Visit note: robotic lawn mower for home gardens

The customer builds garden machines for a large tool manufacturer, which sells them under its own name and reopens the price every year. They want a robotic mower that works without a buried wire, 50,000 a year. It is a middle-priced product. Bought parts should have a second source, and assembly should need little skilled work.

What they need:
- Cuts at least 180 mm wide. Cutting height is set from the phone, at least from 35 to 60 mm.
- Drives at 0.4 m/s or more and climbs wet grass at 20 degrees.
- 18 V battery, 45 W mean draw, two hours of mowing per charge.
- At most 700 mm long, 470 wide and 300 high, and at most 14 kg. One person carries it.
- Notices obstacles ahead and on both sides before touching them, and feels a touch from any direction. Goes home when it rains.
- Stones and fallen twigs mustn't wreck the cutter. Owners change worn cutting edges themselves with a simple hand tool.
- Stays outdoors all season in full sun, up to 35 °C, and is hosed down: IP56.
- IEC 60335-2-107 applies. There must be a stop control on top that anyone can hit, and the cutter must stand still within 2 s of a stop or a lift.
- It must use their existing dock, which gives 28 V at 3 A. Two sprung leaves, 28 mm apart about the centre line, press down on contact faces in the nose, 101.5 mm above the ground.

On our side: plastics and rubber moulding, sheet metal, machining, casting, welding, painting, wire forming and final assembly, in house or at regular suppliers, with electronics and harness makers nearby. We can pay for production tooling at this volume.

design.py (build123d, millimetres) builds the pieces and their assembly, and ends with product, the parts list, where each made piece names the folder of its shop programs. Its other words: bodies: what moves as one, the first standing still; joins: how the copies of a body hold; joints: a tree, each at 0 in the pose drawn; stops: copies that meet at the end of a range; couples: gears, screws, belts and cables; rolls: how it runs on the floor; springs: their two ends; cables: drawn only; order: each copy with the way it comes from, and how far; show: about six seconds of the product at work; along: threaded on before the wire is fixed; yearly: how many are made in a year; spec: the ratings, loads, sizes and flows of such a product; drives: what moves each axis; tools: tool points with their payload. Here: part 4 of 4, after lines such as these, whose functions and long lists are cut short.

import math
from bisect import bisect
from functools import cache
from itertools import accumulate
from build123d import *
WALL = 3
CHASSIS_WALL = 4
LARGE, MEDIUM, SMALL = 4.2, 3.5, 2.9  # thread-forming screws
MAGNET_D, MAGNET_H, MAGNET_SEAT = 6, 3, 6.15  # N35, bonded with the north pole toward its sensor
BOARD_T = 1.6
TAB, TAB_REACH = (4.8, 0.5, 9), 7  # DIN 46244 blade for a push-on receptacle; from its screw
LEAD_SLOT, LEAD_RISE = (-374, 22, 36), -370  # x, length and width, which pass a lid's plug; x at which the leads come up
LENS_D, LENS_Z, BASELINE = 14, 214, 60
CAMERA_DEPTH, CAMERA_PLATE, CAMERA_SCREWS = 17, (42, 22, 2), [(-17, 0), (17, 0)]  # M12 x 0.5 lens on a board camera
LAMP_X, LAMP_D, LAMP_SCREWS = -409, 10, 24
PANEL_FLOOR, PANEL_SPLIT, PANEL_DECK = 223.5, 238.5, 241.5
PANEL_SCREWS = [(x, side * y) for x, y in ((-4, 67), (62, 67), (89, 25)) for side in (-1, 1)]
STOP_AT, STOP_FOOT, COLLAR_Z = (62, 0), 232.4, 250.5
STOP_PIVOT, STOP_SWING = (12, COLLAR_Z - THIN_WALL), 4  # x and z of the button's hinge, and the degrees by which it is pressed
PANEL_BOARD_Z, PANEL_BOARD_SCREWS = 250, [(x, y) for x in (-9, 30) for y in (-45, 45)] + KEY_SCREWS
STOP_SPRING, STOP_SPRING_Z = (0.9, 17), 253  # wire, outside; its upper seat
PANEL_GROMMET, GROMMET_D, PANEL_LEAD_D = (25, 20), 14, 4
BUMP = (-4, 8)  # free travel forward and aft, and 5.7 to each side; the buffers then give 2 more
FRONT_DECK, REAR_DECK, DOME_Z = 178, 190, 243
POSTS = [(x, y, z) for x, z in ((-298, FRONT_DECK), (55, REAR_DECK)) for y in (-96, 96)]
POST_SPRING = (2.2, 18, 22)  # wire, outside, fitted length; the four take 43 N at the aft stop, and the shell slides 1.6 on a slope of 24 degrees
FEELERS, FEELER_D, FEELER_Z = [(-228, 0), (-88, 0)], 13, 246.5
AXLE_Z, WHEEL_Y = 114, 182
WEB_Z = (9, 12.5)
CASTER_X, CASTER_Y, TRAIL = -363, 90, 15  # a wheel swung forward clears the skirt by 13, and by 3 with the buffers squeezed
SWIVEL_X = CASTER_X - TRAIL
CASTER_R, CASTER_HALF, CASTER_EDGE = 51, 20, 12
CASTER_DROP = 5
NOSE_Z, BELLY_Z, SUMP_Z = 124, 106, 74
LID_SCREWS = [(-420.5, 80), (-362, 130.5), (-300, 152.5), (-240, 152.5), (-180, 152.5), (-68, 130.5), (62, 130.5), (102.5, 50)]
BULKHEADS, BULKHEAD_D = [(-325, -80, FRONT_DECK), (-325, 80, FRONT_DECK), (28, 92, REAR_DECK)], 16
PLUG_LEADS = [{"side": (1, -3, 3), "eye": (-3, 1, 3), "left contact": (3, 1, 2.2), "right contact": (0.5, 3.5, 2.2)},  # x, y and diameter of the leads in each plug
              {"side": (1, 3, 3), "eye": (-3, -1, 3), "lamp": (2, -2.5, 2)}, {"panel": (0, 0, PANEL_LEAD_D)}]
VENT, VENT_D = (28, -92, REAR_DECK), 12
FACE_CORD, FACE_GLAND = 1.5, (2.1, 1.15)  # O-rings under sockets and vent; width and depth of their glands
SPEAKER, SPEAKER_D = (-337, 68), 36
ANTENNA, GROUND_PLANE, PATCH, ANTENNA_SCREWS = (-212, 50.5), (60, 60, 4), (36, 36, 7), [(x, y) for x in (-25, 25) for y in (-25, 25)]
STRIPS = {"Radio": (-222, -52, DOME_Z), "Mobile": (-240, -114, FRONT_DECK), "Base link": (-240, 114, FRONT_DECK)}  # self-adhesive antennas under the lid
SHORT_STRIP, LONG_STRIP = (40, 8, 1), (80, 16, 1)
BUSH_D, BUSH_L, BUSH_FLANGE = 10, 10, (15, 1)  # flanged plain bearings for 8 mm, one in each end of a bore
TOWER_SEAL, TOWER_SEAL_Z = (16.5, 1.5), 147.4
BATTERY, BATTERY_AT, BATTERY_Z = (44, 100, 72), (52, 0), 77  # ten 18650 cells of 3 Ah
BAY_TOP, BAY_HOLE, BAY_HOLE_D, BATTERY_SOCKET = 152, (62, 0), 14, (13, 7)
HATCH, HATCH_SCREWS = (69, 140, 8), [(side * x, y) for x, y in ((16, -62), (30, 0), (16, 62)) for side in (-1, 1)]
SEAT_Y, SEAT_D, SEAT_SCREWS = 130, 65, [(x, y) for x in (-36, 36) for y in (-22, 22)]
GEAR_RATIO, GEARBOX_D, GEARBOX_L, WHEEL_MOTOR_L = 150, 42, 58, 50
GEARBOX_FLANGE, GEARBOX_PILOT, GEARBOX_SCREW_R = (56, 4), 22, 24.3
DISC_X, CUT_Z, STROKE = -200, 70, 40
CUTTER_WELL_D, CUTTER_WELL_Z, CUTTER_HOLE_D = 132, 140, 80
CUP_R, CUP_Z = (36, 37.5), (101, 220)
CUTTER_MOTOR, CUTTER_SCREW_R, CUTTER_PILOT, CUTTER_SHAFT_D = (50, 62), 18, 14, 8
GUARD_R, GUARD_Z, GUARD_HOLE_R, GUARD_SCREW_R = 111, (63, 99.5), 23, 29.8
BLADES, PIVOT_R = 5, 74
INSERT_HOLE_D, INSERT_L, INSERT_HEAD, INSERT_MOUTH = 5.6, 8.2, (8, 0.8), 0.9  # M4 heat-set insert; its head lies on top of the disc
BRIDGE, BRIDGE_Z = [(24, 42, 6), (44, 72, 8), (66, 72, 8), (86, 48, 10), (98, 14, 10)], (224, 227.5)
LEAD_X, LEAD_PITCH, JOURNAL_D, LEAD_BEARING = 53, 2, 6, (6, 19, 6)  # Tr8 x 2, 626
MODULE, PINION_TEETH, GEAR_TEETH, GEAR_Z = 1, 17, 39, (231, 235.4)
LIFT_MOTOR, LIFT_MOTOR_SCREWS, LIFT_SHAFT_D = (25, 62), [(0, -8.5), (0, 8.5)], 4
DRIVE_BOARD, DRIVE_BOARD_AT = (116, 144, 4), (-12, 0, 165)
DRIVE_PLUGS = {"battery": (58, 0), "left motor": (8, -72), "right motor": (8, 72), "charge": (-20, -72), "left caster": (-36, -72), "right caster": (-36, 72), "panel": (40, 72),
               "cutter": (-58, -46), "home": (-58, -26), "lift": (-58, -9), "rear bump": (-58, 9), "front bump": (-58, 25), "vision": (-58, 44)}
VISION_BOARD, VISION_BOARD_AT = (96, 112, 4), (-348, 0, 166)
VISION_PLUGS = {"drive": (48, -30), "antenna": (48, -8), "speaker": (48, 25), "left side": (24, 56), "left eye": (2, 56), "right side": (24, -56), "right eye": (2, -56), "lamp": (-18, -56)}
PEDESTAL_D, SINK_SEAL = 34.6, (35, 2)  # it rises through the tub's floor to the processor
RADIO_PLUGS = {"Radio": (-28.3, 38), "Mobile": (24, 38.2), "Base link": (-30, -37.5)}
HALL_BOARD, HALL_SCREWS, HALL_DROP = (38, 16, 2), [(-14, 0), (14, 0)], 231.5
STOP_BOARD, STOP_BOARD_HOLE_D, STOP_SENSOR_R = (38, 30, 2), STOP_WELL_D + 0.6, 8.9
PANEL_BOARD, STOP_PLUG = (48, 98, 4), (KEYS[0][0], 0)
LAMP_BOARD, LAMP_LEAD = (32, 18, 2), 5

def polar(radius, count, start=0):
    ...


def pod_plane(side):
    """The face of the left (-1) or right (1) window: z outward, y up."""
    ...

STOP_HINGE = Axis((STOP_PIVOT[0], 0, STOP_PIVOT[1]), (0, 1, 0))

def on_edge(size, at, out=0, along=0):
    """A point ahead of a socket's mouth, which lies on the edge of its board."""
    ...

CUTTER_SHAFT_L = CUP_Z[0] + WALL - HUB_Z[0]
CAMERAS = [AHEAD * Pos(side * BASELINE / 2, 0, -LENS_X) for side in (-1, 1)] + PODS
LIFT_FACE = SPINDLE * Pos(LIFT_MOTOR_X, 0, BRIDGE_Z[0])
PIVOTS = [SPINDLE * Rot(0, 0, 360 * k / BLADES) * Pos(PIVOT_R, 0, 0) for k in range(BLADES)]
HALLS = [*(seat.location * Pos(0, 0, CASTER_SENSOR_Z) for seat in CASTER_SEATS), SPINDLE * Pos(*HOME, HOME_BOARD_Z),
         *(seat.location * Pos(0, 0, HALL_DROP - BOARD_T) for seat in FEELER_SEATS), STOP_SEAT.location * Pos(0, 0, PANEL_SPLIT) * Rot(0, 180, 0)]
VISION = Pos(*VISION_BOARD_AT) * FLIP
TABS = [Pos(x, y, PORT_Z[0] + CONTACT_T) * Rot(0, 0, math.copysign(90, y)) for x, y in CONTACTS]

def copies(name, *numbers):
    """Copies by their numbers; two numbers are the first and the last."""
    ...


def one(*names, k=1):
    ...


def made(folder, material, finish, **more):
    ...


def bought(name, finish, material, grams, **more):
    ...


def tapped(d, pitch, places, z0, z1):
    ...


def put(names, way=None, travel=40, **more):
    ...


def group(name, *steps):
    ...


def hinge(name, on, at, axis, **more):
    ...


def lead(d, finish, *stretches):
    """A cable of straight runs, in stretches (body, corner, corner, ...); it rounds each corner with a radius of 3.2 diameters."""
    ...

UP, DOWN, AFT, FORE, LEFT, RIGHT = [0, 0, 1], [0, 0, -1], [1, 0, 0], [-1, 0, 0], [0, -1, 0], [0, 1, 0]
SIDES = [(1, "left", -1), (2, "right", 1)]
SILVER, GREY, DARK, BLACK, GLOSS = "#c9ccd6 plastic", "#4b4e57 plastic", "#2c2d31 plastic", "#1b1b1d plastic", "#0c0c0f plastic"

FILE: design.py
GEARMOTOR = "planetary gearbox 150:1, 42 mm, with brushless motor 18 V 30 W and Hall sensors"
CUTTER_UNIT, LIFT_UNIT, LEAD_UNIT = "brushless motor 18 V 55 W 3000 rpm with Hall sensors and sealed bearings", "geared DC motor 25 mm 18 V 2 W 210 rpm with encoder", "lead screw Tr8x2 with acetal nut"
TAPPING_SCREWS = {(LARGE, 38): ("Tail",), (LARGE, 16): ("Lid", "Axle", "Hood"), (LARGE, 13): ("Bridge", "Skirt"), (MEDIUM, 16): ("Panel",), (MEDIUM, 13): ("Hatch", "Ring", "Guard", "Socket", "Sink"), (SMALL, 25): ("Sensor cap",),
                  (SMALL, 13): ("Gearbox", "Clamp"), (SMALL, 9.5): ("Drive board", "Vision board", "Panel board", "Sensor", "Contact", "Camera", "Lamp", "Antenna")}
BUTTON_SCREWS = {"M6x16": ("Wheel",), "M4x10": ("Caster", "Stem", "Cutter motor"), "M4x8": ("Hub", "Disc"), "M3x8": ("Lift motor",)}  # these, the set screw and the blade screws carry a locking patch
SHAFT_END = WHEEL_Y + WEB_Z[0] - SEAT_Y

pieces = {
    "Shell": made("shell", "ASA", SILVER), "Skirt": made("skirt", "ASA", GREY), "Tail cover": made("tail_cover", "ASA", "#3a3c43 plastic"),
    "Hood": made("hood", "ASA", GREY), "Visor": made("visor", "PC", GLOSS), "Left window": made("left_window", "PC", GLOSS), "Right window": made("right_window", "PC", GLOSS),
    "Camera bar": made("camera_bar", "aluminium 5052-H32", "aluminium"), "Charge socket": made("charge_socket", "PA6-GF30", BLACK),
    "Charge contact": made("charge_contact", "phosphor bronze", "nickel"),
    "Panel": made("panel", "ASA", BLACK), "Panel housing": made("panel_housing", "ASA", DARK), "Panel gasket": made("panel_gasket", "foam", "grey foam"),
    "Keypad": made("keypad", "silicone", "grey rubber"), "Display window": made("display_window", "PC", "clear"), "Stop button": made("stop_button", "ASA", "#c0281e plastic"),
    "Stop spring": made("stop_spring", "stainless steel 304", "stainless steel"), "Rain probe": made("rain_probe", "stainless steel 304", "stainless steel"),
    "Post spring": made("post_spring", "stainless steel 304", "stainless steel"), "Ball socket": made("ball_socket", "acetal (POM)", BLACK),
    "Tub": made("tub", "PC-ABS", DARK), "Lid": made("lid", "PC-ABS", DARK),
    "Hatch": made("hatch", "PC-ABS", DARK), "Hatch gasket": made("hatch_gasket", "foam", "grey foam"), "Battery pad": made("battery_pad", "foam", "black foam"),
    "Axle housing": made("axle_housing", "PA6-GF30", BLACK), "Wheel hub": made("wheel_hub", "PP-GF30", BLACK), "Tyre": made("tyre", "TPE", "black rubber"),
    "Wheel ring": made("wheel_ring", "ASA", SILVER), "Wheel cap": made("wheel_cap", "ASA", "#232327 plastic"),
    "Caster stem": made("caster_stem", "stainless steel 304", "stainless steel"), "Caster half": made("caster_half", "PP", DARK), "Caster cap": made("caster_cap", "PP", DARK),
    "Sensor cap": made("sensor_cap", "acetal (POM)", BLACK),
    "Motor cup": made("motor_cup", "PA6-GF30", BLACK), "Guard": made("guard", "PP", DARK), "Bellows": made("bellows", "rubber EPDM", "black rubber"),
    "Clamp ring": made("clamp_ring", "PA6-GF30", BLACK), "Bridge": made("bridge", "PA6-GF30", BLACK), "Guide rod": made("guide_rod", "stainless steel 304", "stainless steel"),
    "Lift gear": made("lift_gear", "acetal (POM)", "white plastic"), "Lift pinion": made("lift_pinion", "PA6", "white plastic"),
    "Disc hub": made("disc_hub", "aluminium 6061-T6", "aluminium"), "Disc": made("disc", "PA6-GF30", BLACK),
    "Blade": made("blade", "stainless steel 420", "stainless steel"),
    "Blade screw": made("blade_screw", "stainless steel 304", "stainless steel"),
    "Heat sink": made("heat_sink", "aluminium A380", "aluminium"),
    **{f"{name} board": made(f"{name.lower()}_board", "FR4", "green") for name in ("Drive", "Vision", "Panel", "Hall", "Stop", "Position", "Lamp")},

    **{f"{use} screw": {"bought": f"TAPPING {d}x{length}", "finish": "stainless steel"} for (d, length), uses in TAPPING_SCREWS.items() for use in uses},
    **{f"{use} screw": {"bought": f"ISO7380 {size}", "finish": "stainless steel"} for size, uses in BUTTON_SCREWS.items() for use in uses},
    **{f"{use} bearing {side}": {"bought": f"BEARING {size}"} for use, size in (("Wheel", 6001), ("Lead", 626)) for side in ("inner", "outer")},
    **{f"Caster bearing {side}": bought("ball bearing 608-2RS, stainless", "stainless steel", "stainless steel 420", grams) for side, grams in (("inner", 4), ("outer", 8))},
    **{f"{use} magnet": {"bought": f"MAGNET {MAGNET_D}x{MAGNET_H}"} for use in ("Home", "Bump", "Stop")},
    **{f"{use} bush": bought(f"self-lubricating flanged plastic plain bearing 8 x 10 x {BUSH_L}", "grey plastic", "acetal (POM)", 0.5) for use in ("Caster", "Guide")},
    "Thrust collar": bought("shim washer 8 x 16 x 1.6", "stainless steel", "stainless steel 304", 1.9),
    "Buffer": bought("rubber ring 13 x 21 x 10, 50 Shore A", "black rubber", "rubber EPDM", 2.5),
    "Gap pad": bought("self-adhesive thermal gap pad 23 x 23 x 3, 6 W/mK", "grey rubber", "silicone", 4.8),
    "Contact tab": bought("screw-on tab terminal 4.8 x 0.5, angled, tinned", "nickel", "brass C260", 0.4),
    "Probe contact": bought("surface-mount spring contact 4.5 x 2.5 x 4.4, gold plated", "brass", "phosphor bronze", 0.04, flexible=True),
    **{f"{use} washer": bought("large washer ISO 7093 M4", "stainless steel", "stainless steel 304", 0.8) for use in ("Caster", "Hub")},
    "Panel grommet": bought(f"sealing grommet {GROMMET_D} mm for {PANEL_LEAD_D} mm cable", "black rubber", "rubber EPDM", 1.1),  # it comes on the panel lead, whose plug passes its hole
    "Lid socket": bought("panel socket M16, 12 poles, 5 A, IP67", BLACK, "PA6", 9, threads=[{"male": True, "d": BULKHEAD_D, "pitch": 1, "from": [0, 0, z0], "to": [0, 0, z1]} for z0, z1 in ((-8, 0), (2, 8))]),
    "Socket nut": bought("lock nut M16 x 1", BLACK, "PA6", 1, threads=tapped(BULKHEAD_D, 1, [(0, 0)], 0, 3)),
    **{f"{use} plug": bought("potted cable plug M16, 12 poles, 5 A, IP67", BLACK, "PA6", 10, threads=tapped(BULKHEAD_D, 1, [(0, 0)], 2, 8)) for use in ("Left", "Right", "Panel")},
    "Battery plug": bought("keyed snap-in blind-mate battery connector, 6 poles, 15 A", BLACK, "PA6", 5),
    "Chassis seal": bought("closed-cell silicone sponge cord 4 x 4, spliced to a ring", "grey foam", "foam", 11),
    "Sealing washer": bought("bonded sealing washer M4", "stainless steel", "stainless steel 304", 0.2),
    "Radio antenna": bought("self-adhesive 2.4 GHz antenna 40 x 8", BLACK, "PET", 1),
    "Mobile antenna": bought("self-adhesive LTE antenna 80 x 16", BLACK, "PET", 2), "Base link antenna": bought("self-adhesive 868 MHz antenna 80 x 16", BLACK, "PET", 2),
    **{f"{use} O-ring": {"bought": f"ORING {bore}x{cord}"} for use, (bore, cord) in (("Tower", TOWER_SEAL), ("Socket", (BULKHEAD_D, FACE_CORD)), ("Vent", (VENT_D, FACE_CORD)), ("Axle", (GEARBOX_FLANGE[0], 2)), ("Sink", SINK_SEAL))},
    "Set screw": {"bought": "ISO4026 M4x10"},
    "Blade insert": bought("knurled heat-set insert M4 x 9 with a head and a counterbored tip", "brass", "brass C360", 1.3, threads=tapped(4, 0.7, [(0, 0)], INSERT_MOUTH, INSERT_L + INSERT_HEAD[1])),
    "Wheel washer": bought("large washer ISO 7093 M6", "stainless steel", "stainless steel 304", 2.8),
    "Caster spacer": bought("nylon spacer 8 x 12 x 6", "white plastic", "PA6", 0.4),
    "Caster magnet": bought("ring magnet N35 12 x 4.3 x 3, nickel plated", "nickel", "steel", 2.2),
    "Wheel seal": bought("shaft seal 12 x 30 x 7", "black rubber", "rubber NBR", 5), "Cutter seal": bought("shaft seal 8 x 16 x 5", "black rubber", "rubber NBR", 1.5),
    "Ball stud": bought("ball stud 13 mm with 4 mm hexagon socket and thread-forming shank 4.2 x 10", "stainless steel", "stainless steel 304", 12, threads=[{"male": True, "d": LARGE, "pitch": -1.9, "from": [0, 0, 0], "to": [0, 0, 10]}]),
    "Gearbox case": bought(GEARMOTOR, "steel", "steel", 280), "Gearbox output": bought(GEARMOTOR, "steel", "steel", 260, threads=tapped(6, 1, [(0, 0)], SHAFT_END, SHAFT_END - 16)),
    "Wheel stator": bought(GEARMOTOR, "zinc steel", "steel", 270), "Wheel rotor": bought(GEARMOTOR, "steel", "steel", 80),
    "Cutter stator": bought(CUTTER_UNIT, "aluminium", "steel", 480, threads=tapped(4, 0.7, polar(CUTTER_SCREW_R, 4), 0, -7)),
    "Cutter rotor": bought(CUTTER_UNIT, "stainless steel", "steel", 170, threads=tapped(4, 0.7, [(0, 0)], CUTTER_SHAFT_L, CUTTER_SHAFT_L - 9.5)),
    "Lift motor": bought(LIFT_UNIT, "zinc steel", "steel", 100, threads=tapped(3, 0.5, LIFT_MOTOR_SCREWS, 0, -6)), "Lift motor shaft": bought(LIFT_UNIT, "steel", "steel", 4),
    "Lead screw": bought(LEAD_UNIT, "stainless steel", "stainless steel 304", 28), "Lead nut": bought(LEAD_UNIT, "white plastic", "acetal (POM)", 7),
    "Battery": bought("lithium-ion battery pack 18 V 6 Ah 108 Wh with protection board, thermistor and wake input", "blue plastic", "ABS", 630),
    "Camera": bought("potted camera module 3.3 V 0.5 W, IP67, with M12 lens", "#1c2a3a plastic", "glass", 14), "Lamp lens": bought("LED lens 10 mm", "clear", "PC", 0.4),

    "Processor": bought("eight-core vision processor 5 V 6 W, system in package with memory", BLACK, "epoxy", 4), "Display": bought("four-digit LED display module 3.3 V 0.2 W", BLACK, "ABS", 5),
    "Antenna": bought("active multi-band GNSS patch antenna 36 x 36 on a ground plane 60 x 60", "white plastic", "ceramic", 52), "Speaker": bought("waterproof speaker 36 mm 8 ohm 1 W", BLACK, "ABS", 18),
    "Vent": bought("snap-in high-flow membrane vent 12 mm, 5 l/min at 70 mbar, IP67", BLACK, "PA6", 1),  # it also feeds the bellows as the cutter sinks
}

bodies = {
    "chassis": one("Tub"),
    "shell": [*one("Shell", "Skirt", "Tail cover", "Charge socket", "Hood", "Visor", "Camera bar", "Lamp board", "Lamp lens", "Left window", "Right window", "Panel", "Panel housing", "Panel gasket", "Panel grommet",
                   "Panel board", "Display", "Display window", "Keypad", "Stop spring", "Stop board"), *copies("Sensor screw", 7, 8),
              *(copy for name, count in (("Ball stud", 4), ("Ball socket", 4), ("Bump magnet", 2), ("Skirt screw", 8), ("Tail screw", 4), ("Socket screw", 2), ("Charge contact", 2), ("Contact tab", 2), ("Contact screw", 2), ("Hood screw", 3),
                                         ("Camera", 4), ("Camera screw", 8), ("Lamp screw", 2), ("Panel screw", len(PANEL_SCREWS)), ("Panel board screw", len(PANEL_BOARD_SCREWS)), ("Rain probe", 2), ("Probe contact", 2)) for copy in copies(name, 1, count))],
    "stop button": one("Stop button", "Stop magnet"),
    "lift nut": one("Lead nut"),
    "cutter": [*one("Motor cup", "Home magnet", "Cutter stator", "Cutter seal", "Guard"), *copies("Guide bush", 1, 4), *copies("Sealing washer", 1, 4), *copies("Cutter motor screw", 1, 4), *copies("Guard screw", 1, 4)],
    "disc": [*one("Cutter rotor", "Disc hub", "Set screw", "Hub washer", "Hub screw", "Disc"), *copies("Disc screw", 1, 3), *copies("Blade insert", 1, BLADES), *copies("Blade screw", 1, BLADES)],
    **{f"blade {k}": copies("Blade", k) for k in range(1, BLADES + 1)},
    "lift screw": one("Lead screw", "Lead bearing inner", "Lift gear"),
    "lift pinion": one("Lift motor shaft", "Lift pinion"),
}
joins = [
    ["Battery plug-1", "Tub-1", "snap"], *([f"{use} antenna-1", "Lid-1", "glue"] for use in STRIPS), ["Vent-1", "Lid-1", "snap"], ["Speaker-1", "Tub-1", "glue"],
    *([f"Battery pad-{k}", "Tub-1", "glue"] for k in (1, 2)), ["Processor-1", "Vision board-1", "solder"], ["Gap pad-1", "Heat sink-1", "glue"],
    *([f"{part}-{k}", seat, "press"] for part, seat in (("Guide bush", "Motor cup-1"), ("Caster bush", "Tub-1"), ("Buffer", "Lid-1")) for k in range(1, 5)), ["Guide rod-1", "Tub-1", "press"],
    ["Home magnet-1", "Motor cup-1", "glue"], ["Cutter seal-1", "Motor cup-1", "press"],
    *([f"Blade insert-{k}", "Disc-1", "press"] for k in range(1, BLADES + 1)),  # melted in
    ["Lead bearing outer-1", "Tub-1", "press"], ["Lead bearing inner-1", "Lead screw-1", "press"], ["Lift gear-1", "Lead screw-1", "press"], ["Lift pinion-1", "Lift motor shaft-1", "press"],
    *([f"Post spring-{k}", "Lid-1", "press"] for k in range(1, 5)), *([f"Bump magnet-{k}", "Shell-1", "glue"] for k in (1, 2)),
    *([f"Ball socket-{k}", f"Ball stud-{k}", "snap"] for k in range(1, 5)),  # each socket is pressed into its spring and swivels on its ball; it is counted to the shell
    ["Visor-1", "Hood-1", "glue"], ["Lamp lens-1", "Visor-1", "glue"], ["Left window-1", "Skirt-1", "glue"], ["Right window-1", "Skirt-1", "glue"],
    ["Panel grommet-1", "Panel housing-1", "press"], ["Display-1", "Panel board-1", "solder"], ["Display window-1", "Panel-1", "glue"], *([f"Rain probe-{k}", "Panel-1", "glue"] for k in (1, 2)),
    *([f"Probe contact-{k}", "Panel board-1", "solder"] for k in (1, 2)), ["Stop magnet-1", "Stop button-1", "glue"],
]
joints = [
    {"name": "cutting height", "type": "slide", "on": "chassis", "moves": "lift nut", "at": [DISC_X + LEAD_X, 0, CUP_Z[1]], "axis": UP, "range": [-STROKE, 0]},
    {"name": "cutter float", "type": "slide", "on": "lift nut", "moves": "cutter", "at": [DISC_X + LEAD_X, 0, CUP_Z[1]], "axis": UP, "range": [0, STROKE], "after": {"cutting height": -STROKE}},
    hinge("disc", "cutter", (DISC_X, 0, CUT_Z), UP),
    *(hinge(f"blade {k + 1}", "disc", (pivot * Pos(0, 0, CUT_Z)).position, UP) for k, pivot in enumerate(PIVOTS)),
    hinge("lift screw", "chassis", (DISC_X + LEAD_X, 0, BRIDGE_Z[0]), UP),
    hinge("lift pinion", "chassis", LIFT_FACE.position, UP),
    {"name": "bump", "type": "slide", "on": "chassis", "moves": "shell", "at": [FEELERS[0][0], 0, FEELER_Z], "axis": AFT, "range": list(BUMP)},  # the shell floats sideways too
    hinge("stop button", "shell", STOP_HINGE.position, RIGHT, range=[0, STOP_SWING]),
]
stops = [
    {"joint": "cutting height", "at": 0, "between": ["Guide bush-1", "Bridge-1"]}, {"joint": "cutting height", "at": -STROKE, "between": ["Guide bush-3", "Tub-1"]},
    {"joint": "cutter float", "at": 0, "between": ["Motor cup-1", "Lead nut-1"]}, {"joint": "cutter float", "at": STROKE, "between": ["Guide bush-1", "Bridge-1"]},
    *({"joint": "bump", "at": end, "between": ["Shell-1", "Buffer-1"]} for end in BUMP),
    {"joint": "stop button", "at": 0, "between": ["Stop button-1", "Shell-1"]}, {"joint": "stop button", "at": STOP_SWING, "between": ["Stop button-1", "Panel-1"]},
]
couples = [
    {"follows": "lift screw", "drive": "cutting height", "ratio": -360 / LEAD_PITCH, "between": ["Lead screw-1", "Lead nut-1"], "unit": True},
    {"follows": "lift pinion", "drive": "lift screw", "ratio": -GEAR_TEETH / PINION_TEETH, "between": ["Lift pinion-1", "Lift gear-1"]},
]
drives = [
    {"joint": "disc", "by": ["Cutter stator-1", "Cutter rotor-1"], "rated": 0.16, "peak": 0.3, "speed": 18000},
    {"joint": "cutting height", "by": ["Lift motor-1", "Lift motor shaft-1"], "rated": 60, "peak": 120, "speed": 3},
]
drive_steps, caster_steps, wheel_steps = [], [], []
for k, name, side in SIDES:
    out, inward, pair, four = [0, side, 0], [0, -side, 0], (2 * k - 1, 2 * k), (4 * k - 3, 4 * k)
    bodies[f"{name} wheel"] = [*one("Gearbox output", "Wheel bearing inner", "Wheel hub", "Tyre", "Wheel ring", "Wheel cap", "Wheel washer", "Wheel screw", k=k), *copies("Ring screw", *four)]
    bodies[f"{name} rotor"] = copies("Wheel rotor", k)
    bodies[f"{name} caster"] = [*one("Caster stem", "Thrust collar", "Caster washer", "Caster screw", "Caster magnet", "Stem screw", k=k), *copies("Caster bearing inner", *pair), *copies("Caster spacer", *pair)]
    bodies[f"{name} caster wheel"] = [*copies("Caster half", *pair), *copies("Caster bearing outer", *pair), *copies("Caster cap", k)]
    joins += [[*one(a, b, k=k), how] for a, b, how in (("Wheel bearing outer", "Axle housing", "press"), ("Wheel bearing inner", "Gearbox output", "press"), ("Wheel seal", "Axle housing", "press"),
                                                       ("Tyre", "Wheel hub", "overmould"), ("Wheel cap", "Wheel ring", "snap"), ("Thrust collar", "Caster stem", "weld"))]
    joins += [[*copies("Caster half", *pair), "press"], [f"Caster cap-{k}", f"Caster half-{pair[0]}", "snap"], [f"Caster spacer-{pair[0]}", f"Caster stem-{k}", "press"],
              *([*one("Caster bearing outer", "Caster half", k=j), "press"] for j in pair)]
    joints += [hinge(f"{name} wheel", "chassis", (0, side * WHEEL_Y, AXLE_Z), RIGHT), hinge(f"{name} rotor", "chassis", (0, side * (SEAT_Y - GEARBOX_L), AXLE_Z), RIGHT),
               {"name": f"{name} caster", "type": "turn-slide", "on": "chassis", "moves": f"{name} caster", "at": [SWIVEL_X, side * CASTER_Y, NOSE_Z], "axis": UP, "range": {"slide": [-CASTER_DROP, 0], "turn": [-180, 180]}, "lifted": True},  # it swivels without end
               hinge(f"{name} caster wheel", f"{name} caster", (CASTER_X, side * CASTER_Y, CASTER_R), RIGHT)]
    stops += [{"joint": f"{name} caster.slide", "at": 0, "between": [f"Thrust collar-{k}", f"Caster bush-{k + 2}"]}, {"joint": f"{name} caster.slide", "at": -CASTER_DROP, "between": [f"Caster magnet-{k}", f"Caster bush-{k}"]}]
    couples.append({"follows": f"{name} rotor", "drive": f"{name} wheel", "ratio": GEAR_RATIO, "between": one("Wheel rotor", "Gearbox output", k=k), "unit": True})
    drives.append({"joint": f"{name} wheel", "by": one("Wheel stator", "Wheel rotor", k=k), "rated": 4.5, "peak": 9, "speed": 240})
    drive_steps += [
        group(f"{name} drive", put(copies("Axle housing", k)), put(one("Wheel bearing inner", "Wheel bearing outer", k=k), out, 60),  # pressed by its outer ring, with the housing's flange on the anvil
              put(one("Gearbox case", "Gearbox output", "Wheel stator", "Wheel rotor", k=k), inward, 70),  # drawn in by the shaft's M6 thread against a sleeve on the inner ring, so that no force passes the gears
              put(copies("Gearbox screw", *four), inward, 110), put(copies("Wheel seal", k), out, 50), put(copies("Axle O-ring", k), inward, 115)),
        put([f"@{name} drive"], out, 130), put(copies("Axle screw", *four), out)]
    caster_steps += [
        group(f"{name} caster wheel", put(copies("Caster half", pair[1])), put(one("Caster bearing inner", "Caster bearing outer", k=pair[1]), RIGHT), put(copies("Caster spacer", pair[1]), LEFT),
              put(copies("Caster half", pair[0]), LEFT), put(one("Caster bearing inner", "Caster bearing outer", k=pair[0]), LEFT)),
        group(f"{name} caster", put(copies("Caster stem", k)), put(copies("Thrust collar", k), UP), put(copies("Caster spacer", pair[0]), LEFT), put([f"@{name} caster wheel"], LEFT, 50), *(put(copies(part, k), LEFT, 25) for part in ("Caster washer", "Caster screw", "Caster cap"))),
        put(copies("Caster bush", k), UP), put(copies("Caster bush", k + 2), DOWN), put([f"@{name} caster"], DOWN, 50),
        *(put(copies(part, k), UP) for part in ("Caster magnet", "Stem screw", "Tower O-ring", "Sensor cap", "Hall board")), put(copies("Sensor cap screw", *pair), UP)]
    wheel_steps += [
        group(f"{name} wheel", put(copies("Wheel hub", k)), put(copies("Tyre", k), in_place="poured"), put(copies("Wheel ring", k), out), put(copies("Ring screw", *four), inward)),  # the tyre is injected over the hub
        put([f"@{name} wheel"], out, 50), *(put(copies(part, k), out) for part in ("Wheel washer", "Wheel screw", "Wheel cap"))]

order = [
    group("heat sink", put(one("Heat sink")), put(one("Sink O-ring"), UP, 45), put(one("Gap pad"), UP)),
    put(one("Tub")), put(["@heat sink"], DOWN, 45), put(copies("Sink screw", 1, 4), DOWN), put(one("Speaker"), UP, 60), put(copies("Guide rod", 1, 2), UP, 60),
    group("lead screw", put(one("Lead screw")), put(one("Lead bearing inner", "Lead bearing outer"), DOWN)), put(["@lead screw"], UP),  # pressed on by its inner ring, then into the tub by a sleeve on its outer ring
    put(one("Lead nut"), UP, 45, lead=LEAD_PITCH, at=[DISC_X + LEAD_X, 0, 0]),
    group("cutter", put(one("Motor cup")), put([*copies("Guide bush", 1, 2), *one("Home magnet")], UP), put([*copies("Guide bush", 3, 4), *one("Cutter seal")], DOWN),
          put(one("Cutter stator", "Cutter rotor"), UP, 150), put(copies("Sealing washer", 1, 4), DOWN), put(copies("Cutter motor screw", 1, 4), DOWN)),
    put(["@cutter"], UP, 170),
    group("bridge", put(one("Bridge")), put(one("Lift motor", "Lift motor shaft"), DOWN), put(copies("Lift motor screw", 1, 2), UP), put(one("Lift pinion"), UP), put(one("Position board"), UP), put(copies("Sensor screw", 1, 2), UP)),
    put(["@bridge"], UP, 90), put(copies("Bridge screw", 1, 2), UP, 90), put(one("Lift gear"), UP),
    put(one("Bellows"), DOWN, 70), put(one("Clamp ring"), DOWN, 70), put(copies("Clamp screw", 1, 4), DOWN, 70),
    *drive_steps, *caster_steps,
    put(one("Battery plug"), UP), put(one("Drive board"), UP), put(copies("Drive board screw", 1, 4), UP), put(one("Chassis seal"), UP, 90),
    group("vision", put(one("Vision board")), put(one("Processor"), DOWN)),
    group("lid", put(one("Lid")), put([*copies("Socket O-ring", 1, 3), *one("Vent O-ring")], UP), put([*copies("Lid socket", 1, 3), *one("Vent"), *copies("Post spring", 1, 4), *copies("Buffer", 1, 4)], UP), put(copies("Socket nut", 1, 3), DOWN),
          put([*one("Antenna", *(f"{use} antenna" for use in STRIPS)), *copies("Position board", 2, 3)], DOWN, 100), put([*copies("Sensor screw", 3, 6), *copies("Antenna screw", 1, 4)], DOWN, 100),
          put(["@vision"], DOWN, 50), put(copies("Vision board screw", 1, 4), DOWN), put(copies("Ball socket", 1, 4), UP)),
    put(["@lid"], UP, 110), put(copies("Lid screw", 1, 2 * len(LID_SCREWS)), UP),
    put(copies("Battery pad", 1, 2), DOWN, 90), put(one("Battery"), DOWN, 90), put(one("Hatch gasket"), DOWN), put(one("Hatch"), DOWN), put(copies("Hatch screw", 1, len(HATCH_SCREWS)), DOWN),
    *wheel_steps,
    group("camera head", put(one("Visor")), put(one("Lamp lens"), FORE), put(one("Lamp board"), AFT, 50), put(copies("Lamp screw", 1, 2), AFT, 50), put(copies("Camera", 1, 2), AFT, 55), put(one("Camera bar"), AFT),
          put(copies("Camera screw", 1, 4), AFT), put(one("Hood"), UP, 70)),
    *(group(f"{name} window", put(one(f"{name.title()} window")), put(copies("Camera", k + 2), -pod_plane(side).z_dir), put(copies("Camera screw", 2 * k + 3, 2 * k + 4), -pod_plane(side).z_dir)) for k, name, side in SIDES),
    group("charging port", put(one("Charge socket")), put(copies("Charge contact", 1, 2), UP, 55), put(copies("Contact tab", 1, 2), UP, 55), put(copies("Contact screw", 1, 2), UP, 60)),
    group("skirt", put(one("Skirt")), put(["@charging port"], AFT, 60), put(copies("Socket screw", 1, 2), UP), put(["@left window"], UP, 60), put(["@right window"], UP, 60)),
    group("panel board", put(one("Panel board")), put([*one("Display"), *copies("Probe contact", 1, 2)], UP)),
    group("panel", put(one("Panel")), put([*one("Display window"), *copies("Rain probe", 1, 2)], UP), put(one("Keypad"), DOWN), put(["@panel board"], DOWN), put(copies("Panel board screw", 1, len(PANEL_BOARD_SCREWS)), DOWN),
          put(one("Stop board"), DOWN), put(copies("Sensor screw", 7, 8), DOWN)),
    group("panel housing", put(one("Panel housing")), put(one("Panel grommet"), DOWN), put(one("Panel gasket"), UP)),
    group("stop button", put(one("Stop button")), put(one("Stop magnet"), DOWN), put(one("Stop spring"), DOWN)),
    group("shell", put(one("Shell")), put([*copies("Ball stud", 1, 4), *copies("Bump magnet", 1, 2)], DOWN, 130), put(["@camera head"], UP, 70), put(copies("Hood screw", 1, 3), DOWN, 110),
          put(["@stop button"], DOWN, 100), put(["@panel"], DOWN, 100), put(["@panel housing"], DOWN, 100), put(copies("Panel screw", 1, len(PANEL_SCREWS)), DOWN, 100),
          put(["@skirt"], DOWN, 90), put(copies("Skirt screw", 1, 8), DOWN, 160), put(one("Tail cover"), DOWN), put(copies("Tail screw", 1, 4), DOWN, 160)),
    put(one("Left plug", "Right plug", "Panel plug"), UP), put(["@shell"], UP, 230),
    put(one("Disc hub"), DOWN), put(one("Set screw"), path=[[22, 0, 0], [0, 0, -60]]), put(one("Hub washer"), DOWN), put(one("Hub screw"), DOWN), put(one("Guard"), DOWN, 60), put(copies("Guard screw", 1, 4), DOWN, 60),
    group("disc", put(one("Disc")), put(copies("Blade insert", 1, BLADES), UP, 20), *(put(copies(part, 1, BLADES), DOWN, 20) for part in ("Blade", "Blade screw"))),
    put(["@disc"], DOWN), put(copies("Disc screw", 1, 3), DOWN),
]


def drive_plug(name, high=2.4, out=0):
    """The mouth of a socket on the drive board, or the point `out` ahead of it."""
    return Vector(DRIVE_BOARD_AT) + on_edge(DRIVE_BOARD, DRIVE_PLUGS[name], out) + Vector(0, 0, BOARD_T + high)


def vision_plug(name, out=0):
    return (VISION * Pos(on_edge(VISION_BOARD, VISION_PLUGS[name], out) + Vector(0, 0, BOARD_T + 2.2))).position


def sensor_plug(k, out=0):
    return (HALLS[k] * Pos(0, -(STOP_BOARD if k == 5 else HALL_BOARD)[1] / 2 - out, BOARD_T + 1.6)).position


def antenna_lead(name, *corners):
    """From a coaxial socket under the vision board to the front half of its antenna."""
    socket, (x, y, z) = (VISION * Pos(*RADIO_PLUGS[name], BOARD_T)).position, STRIPS[name]
    end = (x - SHORT_STRIP[0] / 4, y, z - CHASSIS_WALL - SHORT_STRIP[2])
    return lead(1.1, SHEATH, ("chassis", socket, socket - (0, 0, 7), *corners, Vector(end) - (0, 0, 7), end))


def camera_plug(k, out=0):
    return (CAMERAS[k] * Pos(0, 0, -CAMERA_DEPTH - 6 - out)).position


def through_lid(k, name, low, high):
    """The corners under and over a connector of the lid. The leads end in its socket and plug, and are drawn straight through"""
    dx, dy, _ = PLUG_LEADS[k][name]
    return [(BULKHEADS[k][0] + dx, BULKHEADS[k][1] + dy, z) for z in (low, high)]


# Rails
#   18 V (15 to 21): battery, 15 A fuse; 2.5 A mean, 14 A peak; two 0.75 mm2 wires and two Micro-Fit pins a pole, and a wire each for thermistor and wake.
#     The pack's own switch closes while wake is pulled low: by the power key, and then by the controller.
#   28 V, 3 A: dock, by the two contacts and two 0.75 mm2 wires, a 5 A fuse and the 21 V charger on the drive board.
#   12 V, 0.1 A: regulator on the drive board, for the drivers' gates.
#   5 V, 3 A: step-down converter on the drive board; feeds the motors' Hall sensors and, by the vision lead, processor, amplifier and lamp.
#   3.3 V: 0.5 A on the drive board for controller, sensors and panel; 2 A on the vision board for cameras, receiver, radio and the processor's I/O.
# Drives and sensors
#   Wheel motors (1.7 A, limited to 3.4 A) and cutter motor (3 A, limited to 6.9 A): a DRV8412 driver and a shunt amplifier each; the phases are driven as sines; one lead carries three phases and five Hall wires.
#   Lift motor (0.1 A, limited to 0.2 A): DRV8871 bridge; its six-core lead also carries the encoder.
#   Bump and cutting height: a three-axis Hall sensor each, on a four-core lead; the controller learns their rest values at the final test.
#     A shell that is raised at the tail, as by a hand on the handle, or the tilt sensor on the drive board, makes the controller stop the disc.
#   Stop button and casters: two Hall switches each, on four cores; they pull low while all is well, so an open core or a lost magnet stops the mower.
#     Without the controller, the stop button clears a latch that cuts all drives and brakes the wheels. Both casters hanging for 0.1 s cut the disc alone; one caster over a hollow cuts nothing.
#   Disc brake: three FETs and 0.82 ohm resistors, which are on whenever the disc isn't let run: 9 A at first, and it stands in 1.5 s.
#   Cameras (four cores each), four antennas, speaker and lamp (two cores): the vision board. Keys, display and rain probes: the panel board, on seven cores.
# Every lead of the shell ends in a plug or a push-on receptacle, which is put on after the lead is laid.
# The leads between tub and lid, and those from the lid's plugs to the shell, are 150 longer than drawn and lie in a tied loop, so that both can be lifted and unplugged
SHEATH, SIGNAL, RED, FLOOR_Z, DECK_Z, PLUG_Z = "black rubber", "grey rubber", "#c0281e plastic", BELLY_Z + 14.5, FRONT_DECK + 3, vision_plug("lamp").Z
cables = [
    lead(4.8, SHEATH, ("chassis", (*BAY_HOLE, BATTERY_Z + BATTERY[2] - BATTERY_SOCKET[1]), drive_plug("battery", 4, 16), drive_plug("battery", 4))),
    lead(5, SHEATH, ("cutter", (DISC_X - 5, -14, CUP_Z[0] + WALL + CUTTER_MOTOR[1]), (DISC_X - 5, -14, 230), (DISC_X - 5, -66, 230), (DISC_X, -77, 194)), ("chassis", (-128, -77, 172), drive_plug("cutter", 4, 28), drive_plug("cutter", 4))),
    lead(3, SIGNAL, ("chassis", (-108, 0, 167), (-97, 0, 167), drive_plug("lift", out=14), drive_plug("lift"))),
    lead(2.4, SIGNAL, ("chassis", sensor_plug(2), sensor_plug(2, 10), (-106, -50, sensor_plug(2).Z), (-104, -46, 200), drive_plug("home", out=24), drive_plug("home"))),
    lead(2.4, SIGNAL, ("chassis", sensor_plug(3), sensor_plug(3, 30), (-170, 28, 229.2), (-98, 28, 229.2), drive_plug("front bump", out=24), drive_plug("front bump"))),
    lead(2.4, SIGNAL, ("chassis", sensor_plug(4), sensor_plug(4, 11), (-69, 4, 208), (-90, 9, 192), drive_plug("rear bump", out=20), drive_plug("rear bump"))),
    lead(4, SHEATH, ("chassis", drive_plug("vision"), drive_plug("vision", out=20), (-112, 80, 148), (-250, 80, 148), vision_plug("drive", 22), vision_plug("drive"))),
    lead(1.4, SHEATH, ("chassis", (ANTENNA[0] - 24, ANTENNA[1], HALL_DROP - BOARD_T), (ANTENNA[0] - 24, ANTENNA[1], 223), (-262, 20, 190), vision_plug("antenna", 22), vision_plug("antenna", -4))),
    antenna_lead("Radio", (-345, -32, 152), (-272, -52, 152), (-262, -52, 205)), antenna_lead("Mobile", (-285, -92, 157)), antenna_lead("Base link", (-360, 46, 152), (-312, 46, 152)),
    lead(2, RED, ("chassis", (SPEAKER[0] + 10, SPEAKER[1], NOSE_Z + 12), (-296, SPEAKER[1], NOSE_Z + 12), (-284, -25, NOSE_Z + 12), vision_plug("speaker", 16), vision_plug("speaker"))),
    lead(2, SIGNAL, ("chassis", vision_plug("lamp"), vision_plug("lamp", 12), *through_lid(1, "lamp", PLUG_Z, 202)),
         ("shell", (-338, 50, 200), (-348, 30, DECK_Z), (LEAD_RISE, LAMP_LEAD, DECK_Z), (LEAD_RISE, LAMP_LEAD, LENS_Z), (LAMP_X + BOARD_T + 4, LAMP_LEAD, LENS_Z))),
    lead(PANEL_LEAD_D, SHEATH, ("chassis", drive_plug("panel"), *through_lid(2, "panel", drive_plug("panel").Z, 219)), ("shell", (27, 64, 219), (26, 42, 207), (*PANEL_GROMMET, 207), (*PANEL_GROMMET, PANEL_BOARD_Z - 4))),
    lead(2.4, SIGNAL, ("shell", sensor_plug(5), (*STOP_PLUG, sensor_plug(5).Z), (*STOP_PLUG, PANEL_BOARD_Z - 4))),
]
for k, name, side in SIDES:
    beside, tab = 2.5 * (k - 1), (TABS[k - 1] * Pos(TAB_REACH + TAB[1] / 2, 0, TAB[2])).position + (2, 0, 0)
    cables += [
        lead(5, SHEATH, ("chassis", (-14.8, side * 34, AXLE_Z + 14.8), (-34, side * 34, 148), (-34, side * 101, 148), drive_plug(f"{name} motor", 4, 29), drive_plug(f"{name} motor", 4))),
        lead(2.4, SIGNAL, ("chassis", sensor_plug(k - 1), sensor_plug(k - 1, 14), (-335, side * 104, 150), (-285, side * 104, FLOOR_Z), (-175, side * 104, FLOOR_Z), drive_plug(f"{name} caster", out=32), drive_plug(f"{name} caster"))),
        lead(3, SHEATH, ("chassis", vision_plug(f"{name} side"), *through_lid(k - 1, "side", PLUG_Z, 206)), ("shell", (-325, side * 132, 197), camera_plug(k + 1, 14), camera_plug(k + 1))),
        lead(3, SHEATH, ("chassis", vision_plug(f"{name} eye"), vision_plug(f"{name} eye", 14), *through_lid(k - 1, "eye", PLUG_Z, 205)),
             ("shell", (-340, side * 58, 203), (-351, side * 40, DECK_Z), (LEAD_RISE, side * 12, DECK_Z), (LEAD_RISE, side * 12, 208), camera_plug(k - 1, 10), camera_plug(k - 1))),
        lead(2.2, (RED, SHEATH)[k - 1], ("chassis", drive_plug("charge", 1.4 + beside, -4), drive_plug("charge", 1.4 + beside, 36 + beside), (-175, -108 - beside, FLOOR_Z), (-280, -108 - beside, FLOOR_Z), *through_lid(0, f"{name} contact", 150, 204)),
             ("shell", (-344, -76 + beside, 200), (-356, -74 + beside, DECK_Z), (-385, -58 + beside, DECK_Z), (-420, tab.Y - 8, DECK_Z), (tab.X, tab.Y, 165), tab)),
    ]

product = {
    "name": "Robotic lawn mower",
    "yearly": 50000,
    "pieces": pieces,
    "bodies": bodies,
    "joins": joins,
    "joints": joints,
    "stops": stops,
    "couples": couples,
    "drives": drives,
    "springs": [{"copy": "Stop spring-1", "from": ["shell", [*STOP_AT, PANEL_DECK]], "to": ["stop button", [*STOP_AT, STOP_SPRING_Z]]},
                {"copy": "Bellows-1", "from": ["chassis", [DISC_X, 0, CUTTER_WELL_Z]], "to": ["cutter", [DISC_X, 0, GUARD_Z[1]]]},  # a boot that stretches, and no working spring
                *({"copy": f"Post spring-{k + 1}", "from": ["chassis", [x, y, z]], "to": ["shell", [x, y, z + POST_SPRING[2]]]} for k, (x, y, z) in enumerate(POSTS))],
    "rolls": {"along": FORE, "wheels": [wheel for k, name, _ in SIDES for wheel in ([f"{name} wheel", f"Tyre-{k}"], [f"{name} caster wheel", f"Caster half-{2 * k}"])]},
    "tools": [{"on": "Disc-1", "at": [DISC_X, 0, CUT_Z], "payload_kg": 0}],
    "cables": cables,
    "order": order,
    "show": [{"move": {"cutting height": -30, "disc": -720}, "seconds": 1.5},
             {"move": {"roll": 700, "disc": -2880}, "seconds": 2.5, "steady": True},
             {"move": {"bump": BUMP[1], "disc": -3240}, "seconds": 0.4},
             {"move": {"bump": 0, "roll": 450, "left caster.turn": 180, "right caster.turn": 180, "disc": -3960}, "seconds": 1.2},
             {"move": {"stop button": STOP_SWING, "cutting height": 0}, "seconds": 1}],
    "spec": {"size": [633, 419, 269], "grams": 12300, "volts": 18, "watts": 45, "run_hours": 2, "ip": 56},
}
